Hi, we have a mail-order house that wants a folding camera quadcopter under its own label, as a first drone and a gift. They'd take 60,000 a year and reopen the price with us every year, so this is a cheap product and cost weighs on every choice. Returns land on our desk. A broken blade must be something the customer can change at home with a small screwdriver.

It has to go in a jacket pocket: no more than 100 x 80 x 50 mm folded, blades included, with nothing to take off first. Ready to fly I want it under 80 g, since it'll be flown in living rooms and, on calm days, in gardens. Once opened, the arms must stay open in flight without the user locking anything. Plan on one 3.7 V lithium cell, 13 W in hover, and 0.14 hours of hover on a charge, so a bit over eight minutes. Control and live picture should reach 50 m in the open.

The camera is 1280 x 720. It sends to a phone and also records to a microSD card (11 mm wide, 1 mm thick) that the user can reach from outside. People should be able to aim it by hand, from level to at least 50 degrees down, and it should stay where they put it. The lens mustn't touch the table at any angle. The battery should come out without tools and charge on its own from an ordinary micro USB lead, so that we can sell spares. How you make it, and who makes it, is up to you.

# The design

**What the pocket and the eight minutes ask for**

Hover for 0.14 h at 13 W takes 1.82 Wh, or 492 mAh at 3.7 V. I choose a 520 mAh pouch cell, 42 x 20 x 7.5 mm and 12 g. The aim for the whole craft is 64 g, but my estimate piece by piece is nearer 70 g, so I size the drives for nearly that: 17 g a rotor on average.

Hover power falls as the rotor grows. A 60 mm rotor would need about 1.4 times the power of an 85 mm one and would hover for less than seven minutes, so the rotor is 85 mm. Rigid blades of that size, laid along the body, would reach 42.5 mm behind a rotor that stows 22 mm ahead of the tail. The craft would then be at least 107 mm long. The blades therefore fold too.

**Two decks of arms**

Four arms on one level would have to lie side by side. One deck measures 62 mm over its pods; another 9.4 mm arm on each side makes 81 mm before any blade is counted. I stack them instead. The front arms fold backward with their seam 13 mm above the table, and the rear arms fold forward at 36.5 mm. The beams leave 14.5 mm between them.

The front rotors stand above their pods and the rear ones hang below, so all eight blades stow in that gap. Rear rotors on top would bring the height to 53.6 mm.

The front arms open 110 degrees and the rear ones 120. Rotor centres are then about 103 mm apart front to rear, which leaves nearly 18 mm between the discs. The wider rear angle brings the rotors' middle closer to the centre of mass.

Nothing on the craft keeps the stowed blades in, and one that swings out takes the width past 72 mm. So a silicone band, 5 mm wide and 1 mm thick, comes in the box. The user slips it round the folded craft, across the outer blades and between the front and rear feet. The way round is about 184 mm, so a band 150 mm round stretches by 23% and pulls with roughly 1.5 N. Where it bends over the rear blades, 0.84 of that presses inward: about 1.3 N, against 0.003 N for a blade's weight. The front blades can stray a millimetre or so before they meet it. The width becomes 72 + 2 x 1 = 74 mm; over the arms the band stays lower than the tail. It is loose kit, so the model shows the craft without it.

**A slow rotor from a fast motor**

A cheap 7 x 16 mm coreless motor gives about 0.5 mN·m per ampere. Hover needs 1.7 mN·m at 8,300 rpm. Driven directly, that is 3.5 A, and 3.5² x 0.55 ohm = 6.7 W of heat in each motor. A reduction of 32:9 brings hover down to 1.25 A and 2.8 W a motor. Four motors take 11.2 W, and the electronics up to 1.85 W, which makes 13 W at 68 g.

An upright motor needs a pod 18 mm high against the 10.6 mm I have. The front pod's floor is only 6.9 mm above the table, so the extra 7.4 mm would reach the table, or take half of the blades' gap if added on top. The motor lies in the arm instead, and a nine-tooth pinion drives a crown gear in the pod. Unlike a bevel pair, this lets the pinion shift along its axis without upsetting the mesh.

At full throttle the rotor gets 0.5 x (1.75 - 0.12) x 3.56 x 0.85 = 2.5 mN·m at 10,000 rpm, and 3.6 mN·m at the 2.5 A limit. I estimate 24.5 g of thrust a rotor at 3.7 V and 29 g on a fresh cell. The 1.2 mm hardened shaft runs in two oiled bronze bushes, and the gear's hub takes thrust on their faces.

**Arms that stay open by themselves**

The rotor's reaction torque turns the arm about its own hinge. A friction joint would stay half open if left there, and a sliding lock is one more thing to forget. I put a bought ball plunger in each arm and a notched acetal disc in each hinge. Each notch lies 4 degrees beyond the stop, so the ball rests on a flank and presses the arm home: 6.3 N x 4.1 mm x 0.55 = 14 mN·m. I expect about 10 after friction and play, against 3.6.

One disc has three notches and serves all four corners. A post of the upper shell goes down through it, and one screw from below ties both lugs. The motor's leads pass round the disc through a slot in the tongue, with a loop in the body that gives way as the arm opens.

**A body wrapped round the battery**

The battery slides out of the tail. Its ABS case holds the cell, a charging board and a micro USB socket, so a spare charges by itself. A latch in its floor is pressed from below, and two ears give the fingers a grip. Two brass blades, 0.5 mm thick, carry 7.5 A at full throttle, and 10.5 A at the motors' limit, into a 12 A socket.

The lower tub narrows to 29.8 mm beside the stowed blades and flares above them. A tray over the battery carries the flight board at 20 mm and the video board at 27 mm, with the card socket in the tail. The control aerial runs under the back and the video aerial stands in the tail, both away from the motors.

**Aiming the camera**

The camera's drum tilts on two 3 mm trunnions from level to 60 degrees down. A rubber ring of 1.0 mm cord on each side is squeezed into 0.8 mm to hold it. Even 2 g acting 10 mm out is only 0.2 mN·m, but the rings' friction and the flex's pull are still to be measured. The feet and the front legs keep the axis 12 mm up, which clears the bezel by about 0.4 mm at full tilt.

**Processes for 60,000 a year**

My own plastic pieces are injection moulded; the shells, arms and cases have main walls of 0.9 to 1.2 mm and drafted sides:
- ABS for the body, arms, camera and battery case
- acetal for the disc and crown gear
- PA6 for the pinion, hubs and blades
- clear polycarbonate for the power button and light guides

The arms need eight different mouldings, because front and rear differ and left mirrors right. Contacts are stamped, and rotor shafts are turned from wire, knurled at their seats, hardened and ground. Motors, plungers, bushes, camera module, cell, connectors, screws and the silicone band are bought.

**Assembly and repair**

Button, tray, light guides, boards and camera go into the lower shell from above. The finished arms are set in their lugs and plugged in. With the arms swung open, the upper shell drops its posts into the discs, and eight screws from below close the body. The battery goes in last.

A blade comes off after the two screws of its hub cap. To change an arm, those eight body screws must come out.

**Check against the brief**

- Folded size: 87 x 74 x 44 mm with the band on, so met by calculation; the band's hold is to be tested. Missed in width when the band is left off and a loose blade swings out.
- Under 80 g: about 70 g by estimate; to be weighed.
- 3.7 V: met, one cell. 13 W: missed by calculation. At 70 g the motors take 11.7 W, which makes 13.5 W with the electronics. At least 2 g must come off; to be tested.
- 0.14 h of hover: 1.92 Wh / 13.5 W = 0.142 h with the cell run flat, so missed with any reserve. It needs a larger cell or a lighter craft; to be tested.
- Arms stay open: about 10 against 3.6 mN·m; to be tested.
- 50 m for control and picture: to be tested.
- 1280 x 720, and a card reached from outside: met by the module, and by a 16.2 x 3.1 mm opening in the tail.
- Camera tilt: met, 60 degrees. Lens clear of the table: its bezel by only about 0.4 mm by the nominal sizes, so the tolerances are to be summed and the fit to be tested. Holding its angle: to be tested.
- Battery out without tools, charged by micro USB: met; a finger lifts the latch 1.0 mm to free its 0.7 mm barb.
- Blade change with a screwdriver: met, two 1.2 mm cross-head screws.
- Few returns: not shown; motor and gear life, and crashes, to be tested.
- 60,000 a year: the processes suit it, but cavities and cycle times are to be worked out, for 240,000 of each blade among others. Cost: not costed; needed before we quote.

Some weak spots stay open. Full thrust at 3.7 V is 98 g for 70 g of craft, so this is for calm air only. The rear rotors carry about 53% of the weight. The bezel's 0.4 mm won't clear a carpet; that takes longer feet and front legs. The plunger uses 0.60 of its 0.65 mm of travel on the disc's rim, so that fit's tolerances must be summed and held. At 250 mA a charge takes over two hours.

The stowed blades have no catch of their own. If the user forgets or loses the band, they can swing out past 80 mm, which misses the pocket size. Either the craft gets a catch for them, or the buyer agrees to a loose band, which I have yet to ask. The band's hold must be tested before release.

design.py (build123d, millimetres) builds the pieces and their assembly, and ends with product, the parts list, where each made piece names the folder of its shop programs. Its other words: bodies: what moves as one, the first standing still; joins: how the copies of a body hold; joints: a tree, each at 0 in the pose drawn; after: joints that move first; holds_by: the pair that keeps a setting, or hand, or load; flexible: thin and springy; stops: copies that meet at the end of a range; couples: gears, screws, belts and cables; followers: pushed along until they touch; cables: drawn only; order: each copy with the way it comes from, and how far; show: about six seconds of the product at work; comes_out: pulls right out; limbs: a latch, tab or flap that bends as part of its piece; yearly: how many are made in a year; spec: the ratings, loads, sizes and flows of such a product; drives: what moves each axis; tools: tool points with their payload; balances: it walks, flies, swims or balances. Part 1 of 2:

FILE: design.py
"""Folding mini camera quadcopter, drawn folded. The nose points to -y, the craft's left is +x."""

from collections import namedtuple
from functools import cache
from math import acos, asin, atan2, cos, degrees, hypot, pi, radians, sin, tan

from build123d import *


# Mouldings
WALL = 1.0
SKIN = 1.2  # upper shell, camera and the pods' floors
THIN = 0.9  # ribs, tray and battery case
DRAFT = 1.0
RIB_DRAFT = 0.6
LEAD_IN = 0.3
GAP = 0.2  # between mouldings that move

# Tapping screws 1.4 and their bosses
SCREW_D, PILOT_D, CLEAR_D, HEAD_ROOM_D = 1.4, 1.1, 1.6, 3.0
BOSS_D, WELL_D = 3.0, 4.8
SMALL_SCREW_D, SMALL_PILOT_D = 1.2, 0.95  # in the hubs

# Back of the body. A row: y and z of the ridge, its slope in degrees, the channel's half width, its depth in the middle and at its walls,
# the ridge's outer edge, and the fall of the shoulder beyond it
CROWN = [
    (50, 44, 2, 4.5, 1.9, 1.6, 7.9, 0.36),
    (42, 43.6, 4, 4.4, 1.1, 0.7, 8.0, 0.35),
    (33, 42.9, 4.5, 4.2, 0.9, 0.2, 8.2, 0.34),
    (24, 42.1, 6, 4.1, 0.9, 0.2, 8.7, 0.34),
    (14, 40.7, 9, 4.3, 0.8, 0.2, 9.9, 0.37),
    (4, 39, 11.5, 4.6, 0.7, 0.2, 11.2, 0.45),
    (-5.5, 36.9, 16, 4.7, 0.7, 0.2, 12.2, 0.6),
    (-14.5, 33.8, 24, 4.6, 0.9, 0.2, 12.2, 0.64),
    (-22, 29.6, 33, 4.5, 1.0, 0.2, 11.3, 0.55),
    (-28, 24.6, 47, 4.5, 0.7, 0.15, 9.7, 0.38),
    (-32.5, 18.7, 58, 4.4, 0.3, 0.1, 7.8, 0.24),
    (-35.6, 12, 72, 4.4, 0.3, 0.1, 6.4, 0.13),
    (-37.2, 5, 80, 4.4, 0.3, 0.1, 6.0, 0.1),
]
CHEVRONS, CHEVRON_PITCH, CHEVRON_Y, CHEVRON_HALF = 8, 3.4, 14.3, 3.8
# The body from above: half width, y, and the height at which that width holds
FLANK = [(7.2, -38, 10), (9.6, -35.7, 10), (12.1, -32.5, 10), (14.8, -27, 11), (16.5, -21, 17), (17.6, -13, 27), (18.4, -2, 32), (18.9, 14, 34), (19, 36.9, 34)]
TAIL_HALF, TAIL_Y, TAIL_EDGE, BODY_TOP = 10.6, 45.3, 0.9, 45
NOSE_SEAM, TAIL_SEAM = 10, 34
SEAM = [(-60, NOSE_SEAM), (-21.5, NOSE_SEAM), (-18, 25), (-3, 32), (12, TAIL_SEAM), (60, TAIL_SEAM)]  # y, z
BELLY = [(-45, 22, 16), (-22, 17.4, 19), (-6, 14.9, 27), (12, 14.9, 29.8), (50, 14.9, 29.8)]  # y, half width, height where it flares
BELLY_Z, BELLY_CHAMFER, FLARE = 5.2, 1.5, 30
RAMP_Y, STERN_Y = -23.5, 41.6  # where the nose plate drops to the belly, and the rear wall
SHELL_SCREWS = [(-16.6, 33.6), (16.6, 33.6)]  # where a driver passes the folded rotors
NOSE_SCREWS = [(-9.9, -25), (9.9, -25)]
SHELL_SEAT, NOSE_SEAT = TAIL_SEAM - 2, 8.6
FEET, FOOT_D, FOOT_CORE_D = [(side * 9.5, y) for y in (-10.5, 36) for side in (-1, 1)], 3.4, 1.4  # with the legs they keep the lens off the floor at full tilt

# Arms. In an arm's own frame the hinge is the origin, x runs to the pod, y outward, and z = 0 is the seam
Arm = namedtuple("Arm", "x y z way lug reach offset heel heel_r fold stop detent screws")
FRONT = Arm(x=18.8, y=-27.3, z=13, way=1, lug=4.5, reach=50.7, offset=5.45, heel=2.6, heel_r=4, fold=110, stop=70, detent=52, screws=(12.5, 21.5))
REAR = Arm(x=22.5, y=24.5, z=36.5, way=-1, lug=5.5, reach=53.5, offset=1.75, heel=5.7, heel_r=3, fold=120, stop=25, detent=20, screws=(16, 24.5))  # opens further, to bring the rotors' middle near the centre of mass
STOP_Y, STOP_TOP = -20.7, 13
ARM_W, ARM_H, ARM_CHAMFER, ARM_WALL, ARM_SIDE = 9.4, 9.0, 1.1, 1.0, 1.1
ARM_ROOF = ARM_H / 2 - ARM_WALL
TONGUE, LUG_T, LUG_EDGE = 2.45, 1.9, 0.45  # half the tongue's height; a lug's thickness and the radius of its edge
UPPER_LUGS = [(FRONT, 11.5, 1), (REAR, 10, 6)]  # the x where each begins, and the radius that blends it into the body
LUG_FACE = TONGUE + 0.05
LUG_NOTCH_W, LUG_NOTCH_L, LUG_NOTCH_H = 1.5, 0.9, 0.7  # in the front edge of the lower front lugs
SLOT, SLOT_FROM, SLOT_TO = TONGUE - ARM_WALL, 150, 6.2  # the lead slot: half height, the angle where it begins, the x where it ends
POD_R, POD_DEPTH, POD_EDGE = 6.75, 6.1, 0.7
POD_BOSS_D, POD_BOSS_H = 3.6, 1.2
TIP_AT, TIP_BLEND, TIP_PIN_AT, TIP_PIN_D = 6.9, 0.5, 7.3, 1.3
CLIP_AT, CLIP_W, CLIP_BRIDGE, CLIP_BARB, CLIP_PLAY = 8.2, 2.0, 1.3, 0.35, 0.04
CLIP_BACK, CLIP_FACE, CLIP_L, CLIP_SLOPE = 4.0, 4.9, 2.5, 22  # from the arm's centre line: behind its back the hook has 0.5 to the motor, and bends 0.3
SLIT_W, SLIT_H = 0.5, 3.0  # a hook as thick as the mould needs must be freed by slits to bend
VENTS, VENT_AT, VENT_PITCH, VENT_L, VENT_W = 3, 18.7, 2.6, 6.2, 1.0
LEG_ANGLE, LEG_T = 3, 1.7
LEG = [(6.2, 0), (10.7, 0), (20.3, -12.4), (18.6, -13.1), (6.2, -5.6)]  # from the pod's axis, and from the seam
LEAD_D, LEAD_LANE, LEAD_GRIP = 0.55, 3.0, 0.5  # the motor's leads, their way beside the screws, and the gap between the ribs that pinch them

# Hinge and detent: a post of the upper lug goes through the hollow disc and is screwed to the lower lug
POST_D, POCKET, DISC_KEYS = 3.0, 0.6, (1.8, 1.2)  # the disc stands in a pocket of the lower lug, on two unlike keys
DISC_D, DISC_COLLAR_D, DISC_T = 6.6, 5.0, 1.6
POST_END = LUG_FACE + POCKET
BEARING_D, BEARING_FACE = 7.2, DISC_T / 2 + GAP  # the thick ring round each tongue's bore
SLEEVE_D, SLEEVE_L, SLEEVE_CRUSH, BALL_D, BALL_TRAVEL = 3, 7, 0.06, 2, 0.65  # a smooth ball plunger 3 x 7
SLEEVE_AT = DISC_D / 2 + 0.05  # the plunger's own push widens this gap by the hinge's play
BALL_OUT = SLEEVE_AT + BALL_D / 2 - BALL_TRAVEL
BALL_PRELOAD = 0.25  # even at a notch's bottom the ball is pushed in further than the hinge has play
NOTCH_ANGLE, NOTCH_EDGE, NOTCH_LEAD = 130, 0.6, 4  # each notch lies 4 degrees beyond its stop, so that the ball stays on a flank and presses the arm home
NOTCH_R = BALL_OUT + BALL_PRELOAD - BALL_D / 2 / sin(radians(NOTCH_ANGLE / 2))
BALL_AT = (BALL_OUT + BALL_PRELOAD) * sin(radians(NOTCH_ANGLE / 2)) / sin(radians(NOTCH_ANGLE / 2 - NOTCH_LEAD))

# Drive
MOTOR_D, MOTOR_L, MOTOR_SHAFT_D, MOTOR_SHAFT_L, MOTOR_AT = 7, 16, 1.0, 5, 7
CRADLES, CRUSH, BUSH_CRUSH = (12.3, 20), 0.09, 0.06  # the cradle ribs, which the arm's screws and hooks draw shut on the motor, and the flats of the bush seats are this much too tight, and crush
MODULE, PINION_TEETH, CROWN_TEETH, PRESSURE, SHIFT, BACKLASH = 0.3, 9, 32, 20, 0.25, 0.16
PINION_AT, PINION_L = 3.7, 2.3
CROWN_IN, CROWN_OUT, CROWN_TIP, CROWN_ROOT = 4.6, 5.3, -1.22, -1.9
BUSH_D, BUSH_L, BUSH_TOP, BUSH_BOTTOM, END_FLOAT = 2.4, 1.6, 2.1, -3.7, 0.15
GEAR_DROP = 0.05  # the part of the end float by which the teeth can push the crown gear out of mesh
SHAFT_D, SHAFT_L, GEAR_SEAT_D, GEAR_SEAT, HUB_SEAT_D, HUB_SEAT_L = 1.2, 21.5, 1.3, (4.8, 9.7), 1.1, 5.4
PRESS, PINION_PRESS = 0.05, 0.02  # the seats of crown gear, hub and pinion are knurled

# Rotor. In a hub's own frame z points away from the pod
PIN_R, HUB_W, HUB_T, HUB_BOSS_D, HUB_BOSS_H = 4.5, 4.8, 1.5, 3.6, 1.4
HUB_POST_D, HUB_POST_H, HUB_BORE_END = 2.6, 3.3, 4.0
CAP_T, CAP_WAIST, CAP_BOSS_H = 1.2, 5.8, 0.5
EYE_D, EYE_H = 4.6, 3.0
FRONT_HUB, REAR_HUB = 9.6, -10.9  # from the arm's seam to the hub's plate
# A blade's row: distance from its pin, trailing and leading edge across, their heights, thickness. The edges are blunt, so that the mould fills
BLADE = [
    (1.6, -1.5, 1.5, -0.3, 0.5, 1.6),
    (4.5, -1.6, 2.5, -0.4, 1.3, 1.1),
    (8, -2.1, 4.0, -0.3, 2.2, 0.9),
    (13, -3.2, 5.3, -0.1, 2.8, 0.8),
    (20, -3.9, 5.7, 0.1, 2.7, 0.8),
    (28, -3.5, 5.4, 0.3, 2.6, 0.75),
    (35, -2.4, 4.8, 0.5, 2.5, 0.75),
    (39, -1.7, 4.3, 0.6, 2.4, 0.75),
]
BLADE_L, CAMBER, TIP_RAKE = 38, 0.07, 18
SWING_BACK, SWING_AHEAD = 130, 112  # from straight out, until a blade's root meets the hub

# Camera. In its own frame x is the tilt axis and z the line of sight
CAMERA_Y, CAMERA_Z, CAMERA_POSE, CAMERA_TILT = -30.3, 12, 8, 60
DRUM_R, DRUM_HALF, DRUM_FACE_HALF, DRUM_SIDE_R, DRUM_EDGE = 7.6, 7.0, 5.0, 5.4, 1.0
BEZEL_D, BEZEL_ROOT_D, BEZEL_Z, BEZEL_RECESS_D, BEZEL_BLEND, LENS_Z = 10.6, 12.2, 10.4, 7.8, 0.6, 9.4
BARREL_D, HOLDER, HOLDER_Z = 6.4, 8, (0.7, 4.9)
TRUNNION_D, SADDLE_X, SADDLE_T, SADDLE_HALF, RING_CORD = 3, 7.8, 1.1, 2.8, 1.0
TAB_X, TAB_W, TAB_H, TAB_R = 4.2, 1.5, 1.7, 9.2  # stop tab
CAMERA_PIN_Y, CAMERA_PIN_D = 5.6, 1.1
FLEX_NECK, FLEX_SLIT = 6, 1.2  # the flex is 12.5 wide at its contacts only

# Battery and its bay
CASE_HALF, CASE_FRONT, CASE_REAR, CASE_BOTTOM, CASE_TOP = 12.3, -17.1, 44, 6.3, 15.6
BAY_HALF, BAY_TOP, BAY_RIBS, BAY_RAMP = CASE_HALF + 0.25, 16.8, (-6, 13, 31), 5
CELL_W, CELL_L, CELL_T, CELL_Y, TAPE_T = 20, 42, 7.5, -10.9, 0.3  # a 752040 pouch with its protection board folded on the end
EAR_X, EAR_LIP = 6.5, 1.0  # the ears leave room for a micro USB plug between them
CELL_Z = CASE_BOTTOM + THIN + TAPE_T
LATCH_W, LATCH_ROOT, LATCH_TIP, LATCH_BARB, LATCH_BEND, LATCH_PLAY = 7, 27, 38, 0.7, 5.3, 0.3
KEY = 1.0  # the case's lower edges are bevelled, and the bay's mouth takes it this way up only
CASE_SCREWS = [(side * 8.6, y) for y in (-13.6, CASE_REAR - 3.5) for side in (-1, 1)]
CONTACT_X, CONTACT_T, CONTACT_Y, CONTACT_Z, CONTACT_W, CONTACT_TIP, CONTACT_FOOT = 2.5, 0.5, -19.6, 11.2, 2.2, -13.2, 8
SOCKET_W, SOCKET_L, SOCKET_H = 9, 3.8, 7

# Tray and boards
BOARD_T = 0.8
TRAY_HALF, TRAY_TOP = 13.4, BAY_TOP + THIN
FLIGHT_Z, VIDEO_Z, CHARGER_Z = 20, 27, 11
TRAY_SCREWS = [(-10, -19.4), (10, -19.4)]
FLIGHT_SCREWS = [(-6.8, 35.6), (6.8, 35.6)]
VIDEO_SCREWS = [(side * 11.3, y) for y in (6, 33) for side in (-1, 1)]
FLIGHT_HALF, FLIGHT_NECK, FLIGHT_FRONT, FLIGHT_STEP, FLIGHT_REAR = 13, 9.3, -21.8, 3.5, 38.4
VIDEO_HALF, VIDEO_FRONT, VIDEO_REAR, MODULE_Y = 13.4, 2, 40.2, 18.6
CHARGER_HALF, CHARGER_FRONT, CHARGER_REAR = 11, 31.8, CASE_REAR - 1.2
CELL_PADS, OUTPUT_PADS, THERMISTOR_PAD, CHARGE_LAMP = (6.9, 33.6), (9.3, 33.6), (3.6, 33), (4.4, 36.5)
RADIO_PAD, RADIO_SCREEN_PAD, WIFI_SOCKET = (7.6, 29), (7.6, 26.8), (-4.5, MODULE_Y + 6.1)
FIN_Y, FIN_TOP, FOIL_L, FOIL_W = 42.5, 40.5, 18, 5  # the fin in the tail that carries the Wi-Fi aerial
MOTOR_PLUGS = {"front right": (-10.6, -14), "front left": (10.6, -14), "rear right": (-10.6, -8), "rear left": (10.6, -8)}
FLIGHT_LINK, VIDEO_LINK, FLEX_AT, PLUG_PITCH, PLUG_H = (-10.6, -1.2), (-11, 13), (0, 6), 1.25, 4.6
BAROMETER, FOAM, FOAM_T = (0, 17.5), 7, 6
HEAD_LAMPS, TAIL_LAMP = [(-6.4, -20.2), (6.4, -20.2)], (0, 37.2)
GUIDE_D, GUIDE_HEAD_D, GUIDE_TOP, GUIDE_TIP = 2.4, 3.0, FLIGHT_Z - 1, 4.2  # the head lamps' light guides
BUTTON_D, BUTTON_L, BUTTON_Z, BUTTON_PLAY, BUTTON_TRAVEL = 4.6, 3, FLIGHT_Z + BOARD_T + 0.5, 0.3, 0.3
SWITCH_W, SWITCH_L, SWITCH_H, PLUNGER_W, PLUNGER_L, SWITCH_Y = 4.7, 3.5, 1.65, 2.6, 1.0, 36.35
CARD_W, CARD_H, CARD_Z, CARD_SOCKET_Y = 16.2, 3.1, VIDEO_Z - 0.45, 32.8  # opening for the board's end with its push-push socket for a microSD card, 11 x 1
USB_W, USB_Z = 8.4, CHARGER_Z + BOARD_T - 0.3  # opening for a micro USB B socket, 7.5 x 2.5


def lean(height, angle=DRAFT):
    return abs(height) * tan(radians(angle))


def polar(r, angle):
    return r * cos(radians(angle)), r * sin(radians(angle))


def mirrored(half):
    """A closed outline from the points of its right half."""
    return [*half, *((-x, y) for x, y in reversed(half) if x)]


def outline(points, plane=Plane.XY):
    return Face(Wire.make_polygon([plane.from_local_coords(p) for p in points]))


def side_prism(points, x0, x1):
    """An outline in y and z, drawn out from x0 to x1."""
    return Solid.extrude(outline(points, Plane.YZ.offset(x0)), (x1 - x0, 0, 0))


def block(x0, x1, y0, y1, z0, z1):
    (x0, x1), (y0, y1), (z0, z1) = sorted((x0, x1)), sorted((y0, y1)), sorted((z0, z1))
    return Solid.make_box(x1 - x0, y1 - y0, z1 - z0, Plane(origin=(x0, y0, z0)))


def rib(x0, x1, y0, y1, root, tip):
    """A drafted rib or block that has these sizes at its tip."""
    (x0, x1), (y0, y1) = sorted((x0, x1)), sorted((y0, y1))
    ends = [(root, lean(tip - root, RIB_DRAFT)), (tip, 0)]
    return Solid.make_loft([Wire.make_polygon([(x0 - d, y0 - d, z), (x1 + d, y0 - d, z), (x1 + d, y1 + d, z), (x0 - d, y1 + d, z)]) for z, d in ends], ruled=True)


def turned(profile, x=0, y=0):
    """A profile in radius and z, turned about the upright through x, y."""
    return Solid.revolve(outline(profile, Plane.XZ), 360, Axis.Z).translate((x, y, 0))


def boss(x, y, d, root, tip):
    """A drafted boss, or the pin that cores a hole, of diameter d at its tip."""
    return turned([(0, root), (d / 2 + lean(tip - root, RIB_DRAFT), root), (d / 2, tip), (0, tip)], x, y)


def bore(x, y, d, mouth, end, lead=0.0):
    """A straight hole from its mouth, with a lead-in."""
    way = 1 if end > mouth else -1
    entry = [(d / 2 + lead, mouth), (d / 2, mouth + way * lead)] if lead else [(d / 2, mouth)]
    return turned([(0, mouth), *entry, (d / 2, end), (0, end)], x, y)


def deep_pilot(x, y, mouth, end):
    """A tapping screw's hole that runs upward, so deep that its core pin needs draft."""
    r = PILOT_D / 2 + 0.03
    return turned([(0, mouth), (r + 0.1, mouth), (r, mouth + 0.1), (r - lean(end - mouth, RIB_DRAFT), end), (0, end)], x, y)


def rod(d, start, end):
    start, end = Vector(start), Vector(end)
    return Solid.make_cylinder(d / 2, (end - start).length, Plane(start, z_dir=end - start))


def other_hand(part):
    with BuildPart() as hand:
        add(part)
        mirror(about=Plane.XZ, mode=Mode.REPLACE)
    return hand.part


# ---------------------------------------------------------------- body


def plan(inset, way):
    """The body's upright walls, drafted from the seam: way 1 narrows upward, -1 downward."""
    wires = []
    for z in (BELLY_Z - 2.2, BODY_TOP):
        flank = []
        for k, (x, y, level) in enumerate(FLANK):
            a, b = FLANK[max(k - 1, 0)], FLANK[min(k + 1, len(FLANK) - 1)]
            inward = Vector(a[1] - b[1], b[0] - a[0]).normalized()
            flank.append(Vector(x, y, z) + inward * (inset + way * (z - level) * tan(radians(DRAFT))))
        step = inset + way * (z - TAIL_SEAM) * tan(radians(DRAFT))
        flank[-1] -= Vector(0, step * tan(radians(22.5)))
        tail = Vector(TAIL_HALF - step * tan(radians(22.5)), TAIL_Y - step, z)
        left = lambda p: Vector(-p.X, p.Y, p.Z)
        knots = [row[1] - FLANK[0][1] + row[0] - FLANK[0][0] for row in FLANK]
        corners = [flank[-1], tail, left(tail), left(flank[-1])]
        wires.append(Wire([
            Edge.make_spline(flank, parameters=knots),
            *(Edge.make_line(p, q) for p, q in zip(corners, corners[1:])),
            Edge.make_spline([left(p) for p in flank], parameters=knots),
            Edge.make_line(left(flank[0]), flank[0]),
        ]))
    return Solid.make_loft(wires, ruled=True)


def sky(inset):
    """The air over the body's back, let down by inset."""
    wires = []
    for y, z, slope, channel, depth, step, ridge, fall in CROWN:
        plane = Plane((0, y, z), x_dir=(1, 0, 0), z_dir=(0, cos(radians(slope)), sin(radians(slope))))
        edge = (22, (22 - ridge) * fall + inset * hypot(1, fall))
        if inset:
            half = [(0, depth + inset), (channel, step + inset), (channel + 1.2, inset), (ridge - 0.2 * inset, inset), edge]
        else:
            half = [(0, depth), (channel - 0.5, step), (channel, 0), (ridge, 0), edge]
        wires.append(outline(mirrored([*half, (22, -26)]), plane).outer_wire())
    return Solid.make_loft(wires)


def belly(inset):
    """The tub under the seam: narrow beside the stowed blades, flared above them."""
    wires = []
    for y, half, flare_z in BELLY:
        foot = half - inset - lean(flare_z - BELLY_Z)
        knee = BELLY_Z + BELLY_CHAMFER + inset * tan(radians(22.5))
        flare_z += inset * tan(radians(45 - FLARE / 2))
        points = [(foot - 3, knee - 3), (foot, knee), (half - inset, flare_z), (half - inset + 9, flare_z + 9 * tan(radians(FLARE))), (half - inset + 9, BODY_TOP + 1)]
        wires.append(Wire.make_polygon([(x, y, z) for x, z in mirrored(points)]))
    plate, flare_z, bend = NOSE_SEAM - WALL, BELLY[-1][2] + inset * tan(radians(45 - FLARE / 2)), inset * tan(radians(22.5))
    keel = [(-50, plate + inset), (RAMP_Y + bend, plate + inset), (RAMP_Y + plate - BELLY_Z + bend, BELLY_Z + inset), (STERN_Y - inset - lean(flare_z - BELLY_Z), BELLY_Z + inset),
            (STERN_Y - inset, flare_z), (STERN_Y - inset + 7, flare_z + 7 * tan(radians(FLARE))), (STERN_Y - inset + 7, BODY_TOP + 2), (-50, BODY_TOP + 2)]
    return Solid.make_loft(wires, ruled=True) & side_prism(keel, -40, 40)


def beyond_seam(way):
    """All that lies above (1) or below (-1) the seam of the shells."""
    return side_prism([*SEAM, (SEAM[-1][0], way * 70), (SEAM[0][0], way * 70)], -50, 50)


@cache
def upper_body(inset):
    return plan(inset, 1) - sky(inset)


@cache
def lower_body(inset):
    return plan(inset, -1) & belly(inset)


def lug(arm, side, way, root):
    """A hinge lug above (1) or below (-1) an arm's tongue, from x = root outward."""
    with BuildPart() as plate:
        with BuildSketch(Plane.XY.offset(arm.z + way * LUG_FACE)):
            with BuildLine():
                tangent = 90 if (arm, way) != (REAR, -1) else arm.fold + arm.stop - 90  # the lower rear lug flares into the opening stop
                touch = Vector(arm.x, arm.y) + Vector(polar(arm.lug, tangent))
                Polyline((arm.x, arm.y - arm.lug), (root, arm.y - arm.lug), (root, touch.Y + (touch.X - root) * tan(radians(90 - tangent))), touch)
                ThreePointArc(touch, (arm.x + arm.lug, arm.y), (arm.x, arm.y - arm.lug))
            make_face()
        extrude(amount=LUG_T, dir=(0, 0, way))
        face = plate.faces().sort_by(Axis.Z)[-1 if way > 0 else 0]
        fillet(face.edges().filter_by(lambda e: e.center().X > root + 0.1), LUG_EDGE)
    return plate.part if side > 0 else plate.part.mirror(Plane.YZ)


def hinge_frame(arm, side):
    """Where an arm's own frame lies, and its hand: 1 as drawn, -1 mirrored."""
    return Location((side * arm.x, arm.y, arm.z), (0, 0, 90 * arm.way)), -side * arm.way


def notch_angle(arm):
    """From the disc's first notch to the one that this arm uses beside it."""
    return arm.way * (arm.fold + 2 * NOTCH_LEAD)


def disc_frame(arm, side):
    """The hinge disc's x goes through its first notch."""
    place, hand = hinge_frame(arm, side)
    return place * Rot(0, 0, hand * (arm.detent + arm.fold / 2) - notch_angle(arm) / 2)


def disc_keys(grow):
    return [block(way * (POST_D / 2 + 0.1 - 4 * grow), way * DISC_D / 2, -w / 2 - grow, w / 2 + grow, -POST_END, -LUG_FACE + grow) for way, w in zip((1, -1), DISC_KEYS)]


def disc_pocket(arm, side):
    return disc_frame(arm, side) * bore(0, 0, DISC_COLLAR_D + 0.1, -LUG_FACE, -POST_END, GAP).cut(*disc_keys(0))


def hinge_post(arm, side):
    """Under an upper lug"""
    r = POST_D / 2
    post = turned([(0, LUG_FACE + 0.1), (r + lean(LUG_FACE + POST_END, RIB_DRAFT), LUG_FACE + 0.1), (r, LEAD_IN - POST_END), (r - LEAD_IN, -POST_END), (0, -POST_END)])
    return hinge_frame(arm, side)[0] * post.cut(deep_pilot(0, 0, -POST_END, LUG_FACE - 0.5))


def lug_notch(side):
    x, front, top = side * FRONT.x, FRONT.y - FRONT.lug, FRONT.z - LUG_FACE
    return block(x - LUG_NOTCH_W / 2, x + LUG_NOTCH_W / 2, front - 0.1, front + LUG_NOTCH_L, top - LUG_NOTCH_H, top)


def camera_frame(tilt):
    return Location((0, CAMERA_Y, CAMERA_Z), (90 + tilt, 0, 0))


def drum(grow=0.0):
    """The camera's drum about x, grown or shrunk all round."""
    bend = grow * tan(radians(22.5))
    half = [(DRUM_HALF + grow, 0), (DRUM_HALF + grow, DRUM_SIDE_R + bend), (DRUM_FACE_HALF + bend, DRUM_R + grow)]
    section = outline(mirrored(half))
    if not grow:
        section = section.fillet_2d(DRUM_EDGE, section.vertices().filter_by(lambda v: v.Y > 1))
    return Solid.revolve(section, 360, Axis.X)


def camera_room():
    """The room in the nose for the drum, open downward."""
    grow, bend = GAP, GAP * tan(radians(22.5))
    half = [(DRUM_FACE_HALF + bend, -DRUM_R - grow), (DRUM_HALF + grow, -DRUM_SIDE_R - bend), (DRUM_HALF + grow, DRUM_SIDE_R + bend), (DRUM_FACE_HALF + bend, DRUM_R + grow)]
    return drum(grow).fuse(Solid.extrude(outline(mirrored(half)), (0, 0, -12))).translate((0, CAMERA_Y, CAMERA_Z))


def nose_opening():
    half = [(DRUM_HALF + GAP + 0.05, -42), (DRUM_HALF + GAP + 0.05, CAMERA_Y - 3.1), (DRUM_FACE_HALF + 0.3, CAMERA_Y - 1.2)]
    return Solid.extrude(outline(mirrored(half)), (0, 0, TAIL_SEAM - 5))


def hinge_window(arm, side):
    """The opening in the upper shell's skirt for a tongue and its leads."""
    top = arm.z + LUG_FACE
    if arm is REAR:
        return rib(side * (arm.x - arm.lug - GAP), side * (arm.x + arm.lug + 2), arm.y - arm.lug - GAP, arm.y + arm.lug + GAP, TAIL_SEAM - 1, top)
    return rib(side * 11.8, side * (arm.x + arm.lug + 2), arm.y - arm.lug - GAP, arm.y + arm.lug + GAP, NOSE_SEAM - 1, top)


def ridge_z(y):
    (y1, z1), (y0, z0) = next((a[:2], b[:2]) for a, b in zip(CROWN, CROWN[1:]) if b[0] <= y)
    return z0 + (z1 - z0) * (y - y0) / (y1 - y0)


def chevron(y):
    """A step across the channel; the channel's V gives it its shape."""
    top = ridge_z(y) - 0.1
    return side_prism([(y - 0.7, top - 1.2), (y, top), (y + 0.3, top), (y + 2.6, top - 0.7), (y + 2.6, top - 1.0)], -CHEVRON_HALF, CHEVRON_HALF)


def trunnion_seat():
    return rod(TRUNNION_D + GAP, (-SADDLE_X - 1.6, CAMERA_Y, CAMERA_Z), (SADDLE_X + 1.6, CAMERA_Y, CAMERA_Z))


@cache
def make_upper_shell():
    down = camera_frame(CAMERA_TILT)
    a, b = ((down * Pos(0, TAB_H, -r)).position for r in (DRUM_R + 0.3, TAB_R + 0.2))
    with BuildPart() as room:
        add(upper_body(SKIN))
        add([boss(x, y, BOSS_D + 0.3, BODY_TOP, TAIL_SEAM - 1) for x, y in SHELL_SCREWS], mode=Mode.SUBTRACT)
        add([boss(x, y, BOSS_D + 0.3, NOSE_SEAM + 22, NOSE_SEAM - 1) for x, y in NOSE_SCREWS], mode=Mode.SUBTRACT)
        add([rib(side * SADDLE_X, side * (SADDLE_X + SADDLE_T + 0.1), CAMERA_Y - SADDLE_HALF, NOSE_SCREWS[0][1], CAMERA_Z + 17, CAMERA_Z + 0.05) for side in (-1, 1)], mode=Mode.SUBTRACT)
        add(side_prism([(a.Y, a.Z), (b.Y, b.Z), (b.Y + 0.3, CAMERA_Z + 16), (CAMERA_Y - 1, CAMERA_Z + 16), (CAMERA_Y - 1, a.Z + 0.6)], TAB_X - TAB_W / 2, TAB_X + TAB_W / 2), mode=Mode.SUBTRACT)  # camera stop
    with BuildPart() as shell:
        add(upper_body(0))
        tail = shell.edges().filter_by(lambda e: e.bounding_box().min.Y > FLANK[-1][1] - 0.5 and e.bounding_box().min.Z > TAIL_SEAM)
        fillet(tail.filter_by(lambda e: abs(e.center().X) > CROWN[0][3]), TAIL_EDGE)
        add([chevron(CHEVRON_Y + k * CHEVRON_PITCH) for k in range(CHEVRONS)])
        for arm, root, blend in UPPER_LUGS:
            top, half = arm.z + LUG_FACE + LUG_T, arm.lug - LUG_EDGE - 0.05
            add([block(side * root, side * arm.x, arm.y - half, arm.y + half, top - WALL, top) for side in (-1, 1)])
            fillet(shell.edges().filter_by(GeomType.BSPLINE).filter_by(lambda e: all(abs((e @ t).Z - top) < 0.01 for t in (0, 0.5, 1))), blend)
            add([lug(arm, side, 1, root) for side in (-1, 1)])
        for side in (-1, 1):
            add(rib(side * 13, side * 18.6, REAR.y - REAR.lug + 0.05, REAR.y + REAR.lug - 0.05, TAIL_SEAM + 2.5, REAR.z + LUG_FACE + 0.3))
        add(room.part, mode=Mode.SUBTRACT)
        add(beyond_seam(-1), mode=Mode.SUBTRACT)
        add([hinge_window(arm, side) for arm in (FRONT, REAR) for side in (-1, 1)], mode=Mode.SUBTRACT)
        add([hinge_post(arm, side) for arm in (FRONT, REAR) for side in (-1, 1)])
        add(camera_room(), mode=Mode.SUBTRACT)
        add(nose_opening(), mode=Mode.SUBTRACT)
        add(trunnion_seat(), mode=Mode.SUBTRACT)
        add([deep_pilot(x, y, NOSE_SEAM, NOSE_SEAM + 8) for x, y in NOSE_SCREWS], mode=Mode.SUBTRACT)
        add([bore(x, y, PILOT_D, TAIL_SEAM, TAIL_SEAM + 3.5, 0.15) for x, y in SHELL_SCREWS], mode=Mode.SUBTRACT)
    return shell.part


def folding_stop(side):
    """The rib that a folded front arm lies against"""
    return rib(side * 15.8, side * (FRONT.x + FRONT.offset - ARM_W / 2 - 0.06), STOP_Y, STOP_Y + SKIN, STOP_TOP, NOSE_SEAM - WALL)


def bay_rib(side, y):
    """Its rear face is a ramp, which turns a battery that comes in askew"""
    face, wall = BAY_HALF + 0.1, BELLY[-1][1] - WALL + 0.2
    ends = [(0, lean(BAY_TOP, RIB_DRAFT)), (BAY_TOP, 0)]
    corners = lambda d: [(face - d, y - THIN / 2 - d), (face - d, y + THIN / 2), (wall - d, y + THIN / 2 + BAY_RAMP), (20, y + THIN / 2 + BAY_RAMP), (20, y - THIN / 2 - d)]
    return Solid.make_loft([Wire.make_polygon([(side * a, b, z) for a, b in corners(d)]) for z, d in ends], ruled=True)


def stern_openings(y0, y1):
    """Battery, button and card openings in the rear wall"""
    mouth = [(BAY_HALF - KEY - 0.15, BELLY_Z + WALL), (BAY_HALF, BELLY_Z + WALL + KEY + 0.15), (BAY_HALF, TRAY_TOP + 0.05)]
    return [
        Solid.extrude(outline(mirrored(mouth), Plane.XZ.offset(-y0)), (0, y1 - y0, 0)),
        rod(BUTTON_D + 2 * GAP, (0, y0, BUTTON_Z), (0, y1, BUTTON_Z)),
        block(-CARD_W / 2, CARD_W / 2, y0, y1, CARD_Z - CARD_H / 2, CARD_Z + CARD_H / 2),
    ]


@cache
def make_lower_shell():
    floor, bulkhead = BELLY_Z + WALL, CASE_FRONT + 0.05
    with BuildPart() as room:  # ribs and bosses
        add(lower_body(WALL))
        add(rib(-20, 20, bulkhead - THIN - 0.1, bulkhead - 0.1, 0, BAY_TOP), mode=Mode.SUBTRACT)
        add(rib(-TAB_X, TAB_X, CONTACT_Y - 2.5, CONTACT_Y - 1.15, 0, CONTACT_Z), mode=Mode.SUBTRACT)
        add([bay_rib(side, y) for y in BAY_RIBS for side in (-1, 1)], mode=Mode.SUBTRACT)
        add([boss(x, y, WELL_D, TAIL_SEAM - 10, TAIL_SEAM + 1) for x, y in SHELL_SCREWS], mode=Mode.SUBTRACT)
    with BuildPart() as shell:
        add(lower_body(0))
        for side in (-1, 1):
            add(lug(REAR, side, -1, 18.2))
            add(folding_stop(side))
        add(room.part, mode=Mode.SUBTRACT)
        add(beyond_seam(1), mode=Mode.SUBTRACT)
        add([boss(x, y, BOSS_D + 0.2, floor - 0.3, BAY_TOP) for x, y in TRAY_SCREWS])
        add(rib(TAB_X - TAB_W / 2, TAB_X + TAB_W / 2, CAMERA_Y + DRUM_R + 0.4, bulkhead - 0.5, 0, CAMERA_Z) & lower_body(WALL / 2))  # the camera's stop at level
        add(rib(-FOIL_L / 2 - 0.2, FOIL_L / 2 + 0.2, FIN_Y, FIN_Y + WALL, TAIL_SEAM - 4, FIN_TOP) - (beyond_seam(-1) - lower_body(WALL / 2)))
        for side in (-1, 1):
            add(lug(FRONT, side, -1, 12))
            add(block(side * SADDLE_X, side * 12.2, FRONT.y - FRONT.lug + 0.4, RAMP_Y + 0.5, NOSE_SEAT, NOSE_SEAM - 0.5))  # carries the lug to its screw
            add(rib(side * SADDLE_X, side * (SADDLE_X + SADDLE_T), CAMERA_Y - SADDLE_HALF, CAMERA_Y + SADDLE_HALF, NOSE_SEAM - 0.5, CAMERA_Z))
        add(block(-SADDLE_X, SADDLE_X, -45, CAMERA_Y + DRUM_R + 0.3, 0, CAMERA_Z), mode=Mode.SUBTRACT)
        add(block(-20, 20, -45, CAMERA_Y - 5.9, 0, CAMERA_Z), mode=Mode.SUBTRACT)
        add(trunnion_seat(), mode=Mode.SUBTRACT)
        add(rib(-CONTACT_X - 0.8, CONTACT_X + 0.8, bulkhead - 1.6, bulkhead + 0.5, BAY_TOP + 1, CONTACT_Z - 1.8), mode=Mode.SUBTRACT)
        add(stern_openings(STERN_Y - 2.6, 50), mode=Mode.SUBTRACT)
        add([boss(x, y, FOOT_D, BELLY_Z + 0.1, 0) - boss(x, y, FOOT_CORE_D, 0, BELLY_Z) for x, y in FEET])
        with BuildSketch():  # latch window, battery vents and the light guides' holes
            with Locations((0, LATCH_TIP + LATCH_PLAY)):
                RectangleRounded(LATCH_W + 3, 11, 0.6, align=(Align.CENTER, Align.MAX))
            with Locations((0, 8)), GridLocations(12, 3.4, 2, 10):
                SlotOverall(8, 1.4)
            with Locations(*HEAD_LAMPS):
                Circle(GUIDE_D / 2)
        extrude(amount=NOSE_SEAM, mode=Mode.SUBTRACT)
        add([bore(x, y, PILOT_D, BAY_TOP, floor + 3, 0.15) for x, y in TRAY_SCREWS], mode=Mode.SUBTRACT)
        add([boss(x, y, HEAD_ROOM_D, SHELL_SEAT - 4, SHELL_SEAT) for x, y in SHELL_SCREWS], mode=Mode.SUBTRACT)
        add([bore(x, y, CLEAR_D, SHELL_SEAT, TAIL_SEAM) for x, y in SHELL_SCREWS], mode=Mode.SUBTRACT)
        add([bore(x, y, CLEAR_D, 0, NOSE_SEAM) for x, y in NOSE_SCREWS], mode=Mode.SUBTRACT)
        add([disc_pocket(arm, side) for arm in (FRONT, REAR) for side in (-1, 1)], mode=Mode.SUBTRACT)
        add([bore(side * arm.x, arm.y, CLEAR_D, arm.z - POST_END, arm.z - LUG_FACE - LUG_T) for arm in (FRONT, REAR) for side in (-1, 1)], mode=Mode.SUBTRACT)
        add([lug_notch(side) for side in (-1, 1)], mode=Mode.SUBTRACT)
    return shell.part


# ---------------------------------------------------------------- arms


def arm_outline(arm, inset, z, end):
    inner, outer = arm.offset - ARM_W / 2 + inset, arm.offset + ARM_W / 2 - inset
    heel, r, heel_r = Vector(arm.heel, arm.offset + ARM_W / 2 - arm.heel_r, z), arm.lug - inset, arm.heel_r - inset
    normal = degrees(atan2(heel.Y, heel.X) + acos((arm.lug - arm.heel_r) / hypot(heel.X, heel.Y)))
    on_tongue = lambda angle: Vector(*polar(r, angle), z)
    on_heel = lambda angle: heel + Vector(polar(heel_r, angle))
    neck = on_tongue(degrees(asin(inner / r)))
    return Wire([
        Edge.make_line(neck, (end, inner, z)),
        Edge.make_line((end, inner, z), (end, outer, z)),
        Edge.make_line((end, outer, z), on_heel(90)),
        Edge.make_three_point_arc(on_heel(90), on_heel((90 + normal) / 2), on_heel(normal)),
        Edge.make_line(on_heel(normal), on_tongue(normal)),
        Edge.make_three_point_arc(on_tongue(normal), on_tongue(250), neck),
    ])


def beam(arm, way, wall, end):
    """One half of the arm's beam, or with a wall the room in it."""
    top, edge, side = ARM_H / 2 - wall, ARM_CHAMFER - 0.55 * wall, wall * ARM_SIDE / ARM_WALL
    levels = [(0, side), (top - edge, side + lean(top - edge)), (top, side + lean(top - edge) + edge)]
    return Solid.make_loft([arm_outline(arm, inset, way * z, end - (lean(z) if wall else 0)) for z, inset in levels], ruled=True)


def lug_room(arm, way, grow, floor):
    """What the lug sweeps as the arm folds. Its two straight sides are the arm's stops."""
    r = arm.lug + 0.02 + grow
    touch = Vector(polar(r, arm.stop))
    far = touch + Vector(polar(16, arm.stop + 90))
    with BuildPart() as room:
        with BuildSketch(Plane.XY.offset(way * floor)):
            Circle(arm.lug + GAP + grow)
            add(outline([(r, -12), (r, 0), (0, 0), tuple(touch)[:2], tuple(far)[:2], (-20, far.Y), (-20, -12)]))
        extrude(amount=4, dir=(0, 0, way))
    return room.part


def lead_slot(arm, way):
    """The slot round the tongue, through which the motor's leads reach the body."""
    inside = arm.offset - ARM_W / 2 + 1.3
    return Solid.extrude(outline([(0, 0), polar(9, SLOT_FROM), (-8, -8), (SLOT_TO, -8), (SLOT_TO, inside), (2, inside)]), (0, 0, way * SLOT))


def pod(arm, way):
    depth = ARM_H / 2 if way > 0 else POD_DEPTH
    with BuildPart() as half:
        add(turned([(0, 0), (POD_R, 0), (POD_R - lean(depth), way * depth), (0, way * depth)]))
        edge = half.edges().filter_by(GeomType.CIRCLE).sort_by(Axis.Z)[-1 if way > 0 else 0]
        chamfer(edge, POD_EDGE) if way > 0 else fillet(edge, POD_EDGE)
        r, top = POD_BOSS_D / 2, depth + POD_BOSS_H
        add(turned([(0, way * depth), (r + 0.25, way * depth), (r, way * (depth + 0.25)), (r - 0.02, way * (top - 0.2)), (r - 0.2, way * top), (0, way * top)]))
        r, height = (1.5, 2.4) if way > 0 else (2.0, 3.8)  # the lug that holds the tip's pin
        tip = boss(TIP_AT, 0, 2 * (r - lean(height, RIB_DRAFT)), 0, way * height)
        add(tip.fillet(0.25, [tip.edges().filter_by(GeomType.CIRCLE).sort_by(Axis.Z)[-1 if way > 0 else 0]]))
        fillet(half.edges().filter_by(lambda e: abs(hypot((e @ 0.5).X, (e @ 0.5).Y) - POD_R) < 0.12 and 0.1 < way * (e @ 0.5).Z < height + 0.01 and (e @ 0.5).X > 0), TIP_BLEND)
    return half.part.translate((arm.reach, arm.offset, 0))


def leg_plane(arm):
    return Plane((arm.reach, arm.offset, 0), x_dir=(*polar(1, LEG_ANGLE), 0), z_dir=(*polar(1, LEG_ANGLE - 90), 0))


def leg(arm):
    """The landing leg of a front trough."""
    with BuildPart() as fin:
        with BuildSketch(leg_plane(arm)) as side:
            Polygon(*LEG, align=None)
            fillet(side.vertices().sort_by(Axis.X)[-2:], 0.9)
        extrude(amount=LEG_T, both=True)
        taper = [(LEG_T / 2, 0), (LEG_T / 2 - lean(14), -14)]
        end_on = Plane((arm.reach, arm.offset, 0), x_dir=(*polar(1, LEG_ANGLE + 90), 0), z_dir=(*polar(1, LEG_ANGLE), 0))
        add(Solid.extrude(outline(mirrored(taper), end_on), end_on.z_dir * 25), mode=Mode.INTERSECT)
    return fin.part


@cache
def arm_half(arm, way):
    """What cover (1) and trough (-1) share: skin, tongue, the plunger's seat, the leads' grip, motor cradle and bush seat."""
    motor_front = arm.reach - MOTOR_AT
    motor_rear = motor_front - MOTOR_L
    across, root = (arm.offset - ARM_W / 2, arm.offset + ARM_W / 2), way * ARM_H / 2
    seat = SLEEVE_AT + SLEEVE_L
    with BuildPart() as room:
        add(beam(arm, way, ARM_WALL, motor_front))
        add(lug_room(arm, way, ARM_WALL, SLOT), mode=Mode.SUBTRACT)
        add(lead_slot(arm, way))
        add([rib(arm.reach - at - ARM_SIDE / 2, arm.reach - at + ARM_SIDE / 2, *across, root, 0) for at in CRADLES], mode=Mode.SUBTRACT)
        add(rib(motor_rear - 0.1 - ARM_SIDE, motor_rear - 0.1, *across, root, way * 2.4), mode=Mode.SUBTRACT)
        add(rib(SLEEVE_AT + 0.05, seat + THIN, -SLEEVE_D / 2 - THIN, (SLEEVE_D / 2 if arm is FRONT else SLEEVE_D) + THIN, root, 0).rotate(Axis.Z, arm.detent), mode=Mode.SUBTRACT)
        add(rib(arm.screws[1] - THIN / 2, arm.screws[1] + THIN / 2, across[0], arm.offset, root, 0 if way > 0 else -LEAD_GRIP), mode=Mode.SUBTRACT)
        add([boss(x, arm.offset, BOSS_D if way > 0 else WELL_D, root, 0) for x in arm.screws], mode=Mode.SUBTRACT)
    inside, floor = POD_R - ARM_WALL, ARM_ROOF if way > 0 else SKIN - POD_DEPTH
    thrust = BUSH_TOP if way > 0 else BUSH_BOTTOM
    hub_r = BUSH_D / 2 + SKIN
    with BuildPart() as half:
        add(beam(arm, way, 0, arm.reach))
        add(lug_room(arm, way, 0, TONGUE), mode=Mode.SUBTRACT)
        add(pod(arm, way))
        if arm is FRONT and way < 0:
            add(leg(arm))
        add(room.part, mode=Mode.SUBTRACT)
        add(bore(0, 0, BEARING_D, way * BEARING_FACE, way * SLOT))
        add(bore(0, 0, DISC_D + 2 * GAP, 0, way * BEARING_FACE), mode=Mode.SUBTRACT)  # room for the disc's rim
        add(rod(SLEEVE_D - SLEEVE_CRUSH, (*polar(DISC_COLLAR_D / 2 - 0.5, arm.detent), 0), (*polar(seat, arm.detent), 0)), mode=Mode.SUBTRACT)
        add(turned([(0, 0), (inside, 0), (inside - lean(floor), floor - way * 0.3), (inside - 0.4, floor), (hub_r, floor), (hub_r, thrust + way * 0.2), (0, thrust + way * 0.2)], arm.reach, arm.offset), mode=Mode.SUBTRACT)
        with BuildSketch(Plane.XY.offset(thrust)):
            with Locations((arm.reach, arm.offset)):
                RegularPolygon((BUSH_D - BUSH_CRUSH) / 2, 6, major_radius=False)
        extrude(amount=BUSH_L, dir=(0, 0, way), mode=Mode.SUBTRACT)
        add(bore(arm.reach, arm.offset, BUSH_D - 0.2, thrust + way * 0.2, thrust + way * 0.6, 0.3), mode=Mode.SUBTRACT)
        add(bore(arm.reach, arm.offset, SHAFT_D + 0.5, 0, way * 9), mode=Mode.SUBTRACT)
        add(rod(MOTOR_D - CRUSH, (motor_rear - 0.05, arm.offset, 0), (motor_front, arm.offset, 0)), mode=Mode.SUBTRACT)
        add(rod(4.2, (motor_front - 1, arm.offset, 0), (arm.reach - 4, arm.offset, 0)), mode=Mode.SUBTRACT)
        add(bore(0, 0, DISC_COLLAR_D + GAP, way * BEARING_FACE, way * 4, GAP), mode=Mode.SUBTRACT)
    return half.part


def clip_tab(arm, side):
    """The cover's hook, which goes down behind the trough's bridge."""
    root, slope = SLIT_H + 0.1, tan(radians(CLIP_SLOPE))
    seat = -CLIP_BRIDGE + CLIP_PLAY * slope  # the barb's slope bears on the bridge and draws the halves shut
    barb = [(CLIP_FACE - 0.1, -CLIP_L), (CLIP_FACE + CLIP_BARB, seat - CLIP_BARB * slope - 0.2), (CLIP_FACE + CLIP_BARB, seat - CLIP_BARB * slope), (CLIP_FACE, seat)]
    hook = [(ARM_W / 2 - ARM_SIDE, root), (CLIP_BACK, 0), (CLIP_BACK, -CLIP_L), *barb, (CLIP_FACE, 0), (ARM_W / 2 - lean(root), root)]
    x = arm.reach - CLIP_AT
    return side_prism([(arm.offset + side * y, z) for y, z in hook], x - CLIP_W / 2, x + CLIP_W / 2)


def clip_window(arm, side):
    """The gap in the cover's wall in which the hook stands free."""
    x, half = arm.reach - CLIP_AT, CLIP_W / 2 + SLIT_W
    return block(x - half, x + half, arm.offset + side * 3.4, arm.offset + side * (ARM_W / 2 + 0.3), 0, SLIT_H)


def vents(arm, way):
    """Slots over or under the motor."""
    with BuildPart() as slots:
        with BuildSketch(Plane.XY.offset(way * ARM_H / 2)):
            with Locations((arm.reach - VENT_AT, arm.offset)), GridLocations(VENT_PITCH, 0, VENTS, 1):
                SlotOverall(VENT_L, VENT_W, rotation=90)
        extrude(amount=ARM_WALL + 0.1, dir=(0, 0, -way))
    return slots.part


def clip_notch(arm, side):
    x = arm.reach - CLIP_AT
    return block(x - CLIP_W / 2 - 0.1, x + CLIP_W / 2 + 0.1, arm.offset + side * 3.5, arm.offset + side * (CLIP_FACE + CLIP_PLAY), 0, -CLIP_L - GAP)


@cache
def arm_cover(arm):
    with BuildPart() as cover:
        add(arm_half(arm, 1))
        add([clip_window(arm, side) for side in (-1, 1)], mode=Mode.SUBTRACT)
        add([clip_tab(arm, side) for side in (-1, 1)])
        add(turned([(0, 0.1), (TIP_PIN_D / 2, 0.1), (TIP_PIN_D / 2, -2), (TIP_PIN_D / 2 - 0.2, -2.3), (0, -2.3)], arm.reach + TIP_PIN_AT, arm.offset))
        add([bore(x, arm.offset, PILOT_D, 0, ARM_ROOF, 0.15) for x in arm.screws], mode=Mode.SUBTRACT)
        add(vents(arm, 1), mode=Mode.SUBTRACT)  # the rotor's wash goes in here and out below
    return cover.part


@cache
def arm_trough(arm):
    x = arm.reach - CLIP_AT
    with BuildPart() as trough:
        add(arm_half(arm, -1))
        add(vents(arm, -1), mode=Mode.SUBTRACT)
        for side in (-1, 1):
            add(block(x - CLIP_W / 2 - ARM_SIDE, x + CLIP_W / 2 + ARM_SIDE, arm.offset + side * (ARM_W / 2 - 0.3), arm.offset + side * (CLIP_FACE + CLIP_PLAY + THIN), 0, -CLIP_BRIDGE))
            add(clip_notch(arm, side), mode=Mode.SUBTRACT)
        add(bore(arm.reach + TIP_PIN_AT, arm.offset, TIP_PIN_D - 0.03, 0, -2.7, 0.15), mode=Mode.SUBTRACT)
        for at in arm.screws:
            add(boss(at, arm.offset, HEAD_ROOM_D - 0.1, -ARM_H / 2 - 0.1, -WALL), mode=Mode.SUBTRACT)
            add(bore(at, arm.offset, CLEAR_D, 0, -2), mode=Mode.SUBTRACT)
    return trough.part


def make_front_right_cover():
    return arm_cover(FRONT)


def make_front_right_trough():
    return arm_trough(FRONT)


def make_front_left_cover():
    return other_hand(arm_cover(FRONT))


def make_front_left_trough():
    return other_hand(arm_trough(FRONT))


def make_rear_left_cover():
    return arm_cover(REAR)


def make_rear_left_trough():
    return arm_trough(REAR)


def make_rear_right_cover():
    return other_hand(arm_cover(REAR))


def make_rear_right_trough():
    return other_hand(arm_trough(REAR))


def make_hinge_disc():
    """The collars are the arm's bearing. The first notch and the second serve a front arm, the first and the third a rear one."""
    top, r = LUG_FACE - 0.05, POST_D / 2 + 0.05
    with BuildPart() as disc:
        with BuildSketch(Plane.XY.offset(-DISC_T / 2)) as flange:
            Circle(DISC_D / 2)
            with Locations(*(Rot(0, 0, angle) * Pos(NOTCH_R, 0) for angle in (0, notch_angle(FRONT), notch_angle(REAR)))):
                Polygon((0, 0), polar(3, -NOTCH_ANGLE / 2), polar(3, NOTCH_ANGLE / 2), align=None, mode=Mode.SUBTRACT)
            fillet(flange.vertices().filter_by(lambda v: hypot(v.X, v.Y) > DISC_D / 2 - 0.01), NOTCH_EDGE)
        extrude(amount=DISC_T)
        add(bore(0, 0, DISC_COLLAR_D, -POST_END, top))
        chamfer([*disc.edges().group_by(Axis.Z)[0], *disc.edges().group_by(Axis.Z)[-1]], 0.15)
        add(turned([(0, -POST_END), (r, -POST_END), (r + lean(top + POST_END, RIB_DRAFT), top - LEAD_IN), (r + LEAD_IN + 0.05, top), (0, top)]), mode=Mode.SUBTRACT)
        add(disc_keys(0.03), mode=Mode.SUBTRACT)
    return disc.part


def make_detent_ball():
    with BuildPart() as ball:
        Sphere(BALL_D / 2)
    return ball.part


def make_detent_sleeve():
    """The plunger's body, from its face. Its lip keeps ball and spring in."""
    r, depth = BALL_D / 2 + 0.02, BALL_D + 0.02
    with BuildPart() as sleeve:
        add(turned([(r - 0.08, 0), (SLEEVE_D / 2, 0), (SLEEVE_D / 2, SLEEVE_L), (0, SLEEVE_L), (0, depth), (r, depth), (r, 0.3)]))
        chamfer(sleeve.edges().group_by(Axis.Z)[-1], LEAD_IN)
    return sleeve.part


# ---------------------------------------------------------------- drive


def make_motor_can():
    with BuildPart() as can:
        with Locations((0, 0, -MOTOR_L / 2)):
            Cylinder(MOTOR_D / 2, MOTOR_L)
        fillet(can.edges().group_by(Axis.Z)[-1], 0.4)
        with Locations((0, 0, 0.2)):
            Cylinder(1.25, 0.6)
        with Locations((0, 0, -MOTOR_L)):
            Cylinder(MOTOR_D / 2 - 0.5, 0.8, mode=Mode.SUBTRACT)
        add(bore(0, 0, MOTOR_SHAFT_D + 0.06, 0.5, 2 - MOTOR_L), mode=Mode.SUBTRACT)
    return can.part


def make_motor_shaft():
    with BuildPart() as shaft:
        with Locations((0, 0, MOTOR_SHAFT_L)):
            Cylinder(MOTOR_SHAFT_D / 2, MOTOR_SHAFT_L + MOTOR_L - 3, align=(Align.CENTER, Align.CENTER, Align.MAX))
        chamfer(shaft.edges().group_by(Axis.Z)[-1], 0.1)
    return shaft.part


PINION_BASE = MODULE * PINION_TEETH / 2 * cos(radians(PRESSURE))


def pinion_half_angle(r):
    """Half the angle that a pinion tooth takes up at radius r, in radians."""
    involute = lambda a: tan(a) - a
    at_pitch = (pi / 2 + 2 * SHIFT * tan(radians(PRESSURE))) / PINION_TEETH
    return at_pitch + involute(radians(PRESSURE)) - involute(acos(min(PINION_BASE / r, 1)))

def make_pinion():
    root, tip = MODULE * (PINION_TEETH / 2 + SHIFT - 1.2), MODULE * (PINION_TEETH / 2 + SHIFT + 0.9)
    flank = lambda r, side: polar(r, side * degrees(pinion_half_angle(r)))
    with BuildPart() as pinion:
        with BuildSketch(mode=Mode.PRIVATE) as tooth:
            with BuildLine():
                for side in (-1, 1):
                    Line((0, 0), flank(PINION_BASE, side))
                    ThreePointArc(flank(PINION_BASE, side), flank((PINION_BASE + tip) / 2, side), flank(tip, side))
                Line(flank(tip, -1), flank(tip, 1))
            make_face()
        with BuildSketch():
            Circle(root)
            with PolarLocations(0, PINION_TEETH):
                add(tooth.sketch)
        extrude(amount=PINION_L)
        add(bore(0, 0, MOTOR_SHAFT_D - PINION_PRESS, 0, PINION_L, 0.1), mode=Mode.SUBTRACT)
    return pinion.part


def crown_section(r):
    """A crown tooth cut at radius r: the rack that rolls with the pinion there."""
    rolling = r * PINION_TEETH / CROWN_TEETH
    width = 2 * pi * r / CROWN_TEETH - 2 * rolling * pinion_half_angle(rolling) - BACKLASH
    slope = tan(acos(PINION_BASE / rolling))
    half = lambda z: width / 2 - (z + rolling) * slope
    foot = CROWN_ROOT - 0.05
    return Wire.make_polygon([(r, -half(foot), foot), (r, half(foot), foot), (r, half(CROWN_TIP), CROWN_TIP), (r, -half(CROWN_TIP), CROWN_TIP)])


def make_crown_gear():
    """z = 0 is the motor's axis. The hub's ends run on the bushes, and the lower one sets the depth of the mesh; drawn as in flight, between the two."""
    top, bottom, web, hub = BUSH_TOP - END_FLOAT + GEAR_DROP, BUSH_BOTTOM + GEAR_DROP, CROWN_ROOT - THIN, 1.45
    tooth = Solid.make_loft([crown_section(r) for r in (CROWN_IN, CROWN_OUT)], ruled=True)
    with BuildPart() as gear:
        add(turned([(0, bottom), (hub - 0.25, bottom), (hub, web), (CROWN_OUT + 0.15, web), (CROWN_OUT + 0.15, CROWN_ROOT), (hub, CROWN_ROOT), (hub - lean(top - CROWN_ROOT), top), (0, top)]))
        with PolarLocations(0, CROWN_TEETH):
            add(tooth)
        add(bore(0, 0, GEAR_SEAT_D - PRESS, top, bottom, 0.15), mode=Mode.SUBTRACT)
    return gear.part


def shaft_profile(journal_d):
    journal, gear, hub, shoulder = journal_d / 2, GEAR_SEAT_D / 2, HUB_SEAT_D / 2, SHAFT_L - HUB_SEAT_L
    seat = [(r, z) for z, radii in zip(GEAR_SEAT, ((journal, gear), (gear, journal))) for r in radii if journal < gear]
    return [(0, 0), (journal - 0.35, 0), (journal - 0.1, 0.1), (journal, 0.35), *seat, (journal, shoulder), (hub, shoulder), (hub, SHAFT_L - 0.2), (hub - 0.1, SHAFT_L), (0, SHAFT_L)]


def make_rotor_shaft():
    """From its free end. The hub's seat is thinner than the journals, so that its knurl passes through a bush."""
    with BuildPart() as shaft:
        with BuildSketch(Plane.XZ):
            Polygon(*shaft_profile(SHAFT_D), align=None)
        revolve(axis=Axis.Z)
    return shaft.part


def make_bush():
    with BuildPart() as bush:
        with BuildSketch():
            Circle(BUSH_D / 2)
            Circle(SHAFT_D / 2 + 0.02, mode=Mode.SUBTRACT)
        extrude(amount=BUSH_L)
        chamfer(bush.edges().filter_by(GeomType.CIRCLE), 0.08)
    return bush.part


# ---------------------------------------------------------------- rotors


def make_hub():
    top = HUB_T + HUB_POST_H
    with BuildPart() as hub:
        with BuildSketch():
            SlotCenterToCenter(2 * PIN_R, HUB_W)
        extrude(amount=HUB_T)
        fillet(hub.edges().group_by(Axis.Z)[0], 0.3)
        add(boss(0, 0, HUB_BOSS_D, 0.1, -HUB_BOSS_H))
        fillet(hub.edges().group_by(Axis.Z)[0], 0.25)
        fillet(hub.edges().filter_by(GeomType.CIRCLE).filter_by(lambda e: e.is_closed and abs(e.arc_center.Z) < 0.01), 0.25)
        add(boss(0, 0, HUB_BOSS_D - 0.1, HUB_T, top))
        add(bore(0, 0, HUB_SEAT_D - PRESS, -HUB_BOSS_H, HUB_BORE_END, 0.2), mode=Mode.SUBTRACT)
        for side in (-1, 1):
            add(boss(side * PIN_R, 0, HUB_POST_D - 0.05, HUB_T, top))
            add(bore(side * PIN_R, 0, SMALL_PILOT_D, top, 0, 0.1), mode=Mode.SUBTRACT)
    return hub.part


def make_hub_cap():
    normal = degrees(acos((CAP_WAIST - HUB_W) / 2 / PIN_R))
    waist, end = polar(CAP_WAIST / 2, normal), polar(HUB_W / 2, normal)
    with BuildPart() as cap:
        with BuildSketch():
            with BuildLine():
                for way in (-1, 1):
                    ThreePointArc((-waist[0], way * waist[1]), (0, way * CAP_WAIST / 2), (waist[0], way * waist[1]))
                    ThreePointArc((way * (PIN_R + end[0]), end[1]), (way * (PIN_R + HUB_W / 2), 0), (way * (PIN_R + end[0]), -end[1]))
                    for side in (-1, 1):
                        Line((side * waist[0], way * waist[1]), (side * (PIN_R + end[0]), way * end[1]))
            make_face()
        extrude(amount=CAP_T)
        fillet(cap.edges().group_by(Axis.Z)[-1], 0.3)
        for side in (-1, 1):
            add(turned([(0, CAP_T), (1.8, CAP_T), (1.45, CAP_T + CAP_BOSS_H), (0, CAP_T + CAP_BOSS_H)], side * PIN_R))
            add(bore(side * PIN_R, 0, SMALL_SCREW_D + 0.15, 0, 3), mode=Mode.SUBTRACT)
    return cap.part


def blade_section(x, trail, lead, trail_z, lead_z, thick):
    """A cambered plate, thinned toward its edges."""
    middle = Vector(x, (trail + lead) / 2, (trail_z + lead_z) / 2 + CAMBER * (lead - trail))
    ends = {way: (Vector(x, trail, trail_z + way * 0.43 * thick), Vector(x, lead, lead_z + way * 0.46 * thick)) for way in (-1, 1)}
    face = lambda way: Edge.make_three_point_arc(ends[way][0], middle + Vector(0, 0, way * thick / 2), ends[way][1])
    return Wire([face(-1), Edge.make_line(ends[-1][1], ends[1][1]), face(1), Edge.make_line(ends[1][0], ends[-1][0])])


@cache
def make_blade_a():
    """Turns anticlockwise, seen from above."""
    trail, rake = BLADE[-1][1], tan(radians(TIP_RAKE))
    with BuildPart() as blade:
        add(Solid.make_loft([blade_section(*row) for row in BLADE]))
        with BuildSketch(Plane.XY.offset(-3)) as tip:  # raked, and rounded at the trailing edge
            Polygon((BLADE_L - 3, trail - 1.2), (BLADE_L + 0.4, trail + 0.3), (BLADE_L + 0.4 - 8 * rake, trail + 8.3), (BLADE_L + 4, trail + 8.3), (BLADE_L + 4, trail - 1.2), align=None)
            fillet(tip.vertices().sort_by_distance((BLADE_L, trail, 0))[0], 2)
        extrude(amount=8, mode=Mode.SUBTRACT)
        Cylinder(EYE_D / 2, EYE_H)
        Cylinder((HUB_POST_D + 0.25) / 2, EYE_H, mode=Mode.SUBTRACT)
    return blade.part


def make_blade_b():
    """Turns clockwise."""
    return other_hand(make_blade_a())


# ---------------------------------------------------------------- camera


def drum_half(way, wall):
    """The front (1) or back (-1) half of the drum, its sides drafted."""
    half = [(DRUM_HALF - wall - 0.01, 0), (DRUM_HALF - wall - 0.01 - lean(12), way * 12)]
    return drum(-wall) & Solid.extrude(outline(mirrored(half), Plane.XZ.offset(-12)), (0, -24, 0))


def camera_half(way):
    with BuildPart() as room:
        add(drum_half(way, SKIN))
        add([rib(-1.4, 1.4, side * (HOLDER / 2 + 0.15), side * 9, way * 8, 0) for side in (-1, 1)], mode=Mode.SUBTRACT)  # they hold the pins and clock the module
    return drum_half(way, 0), room.part
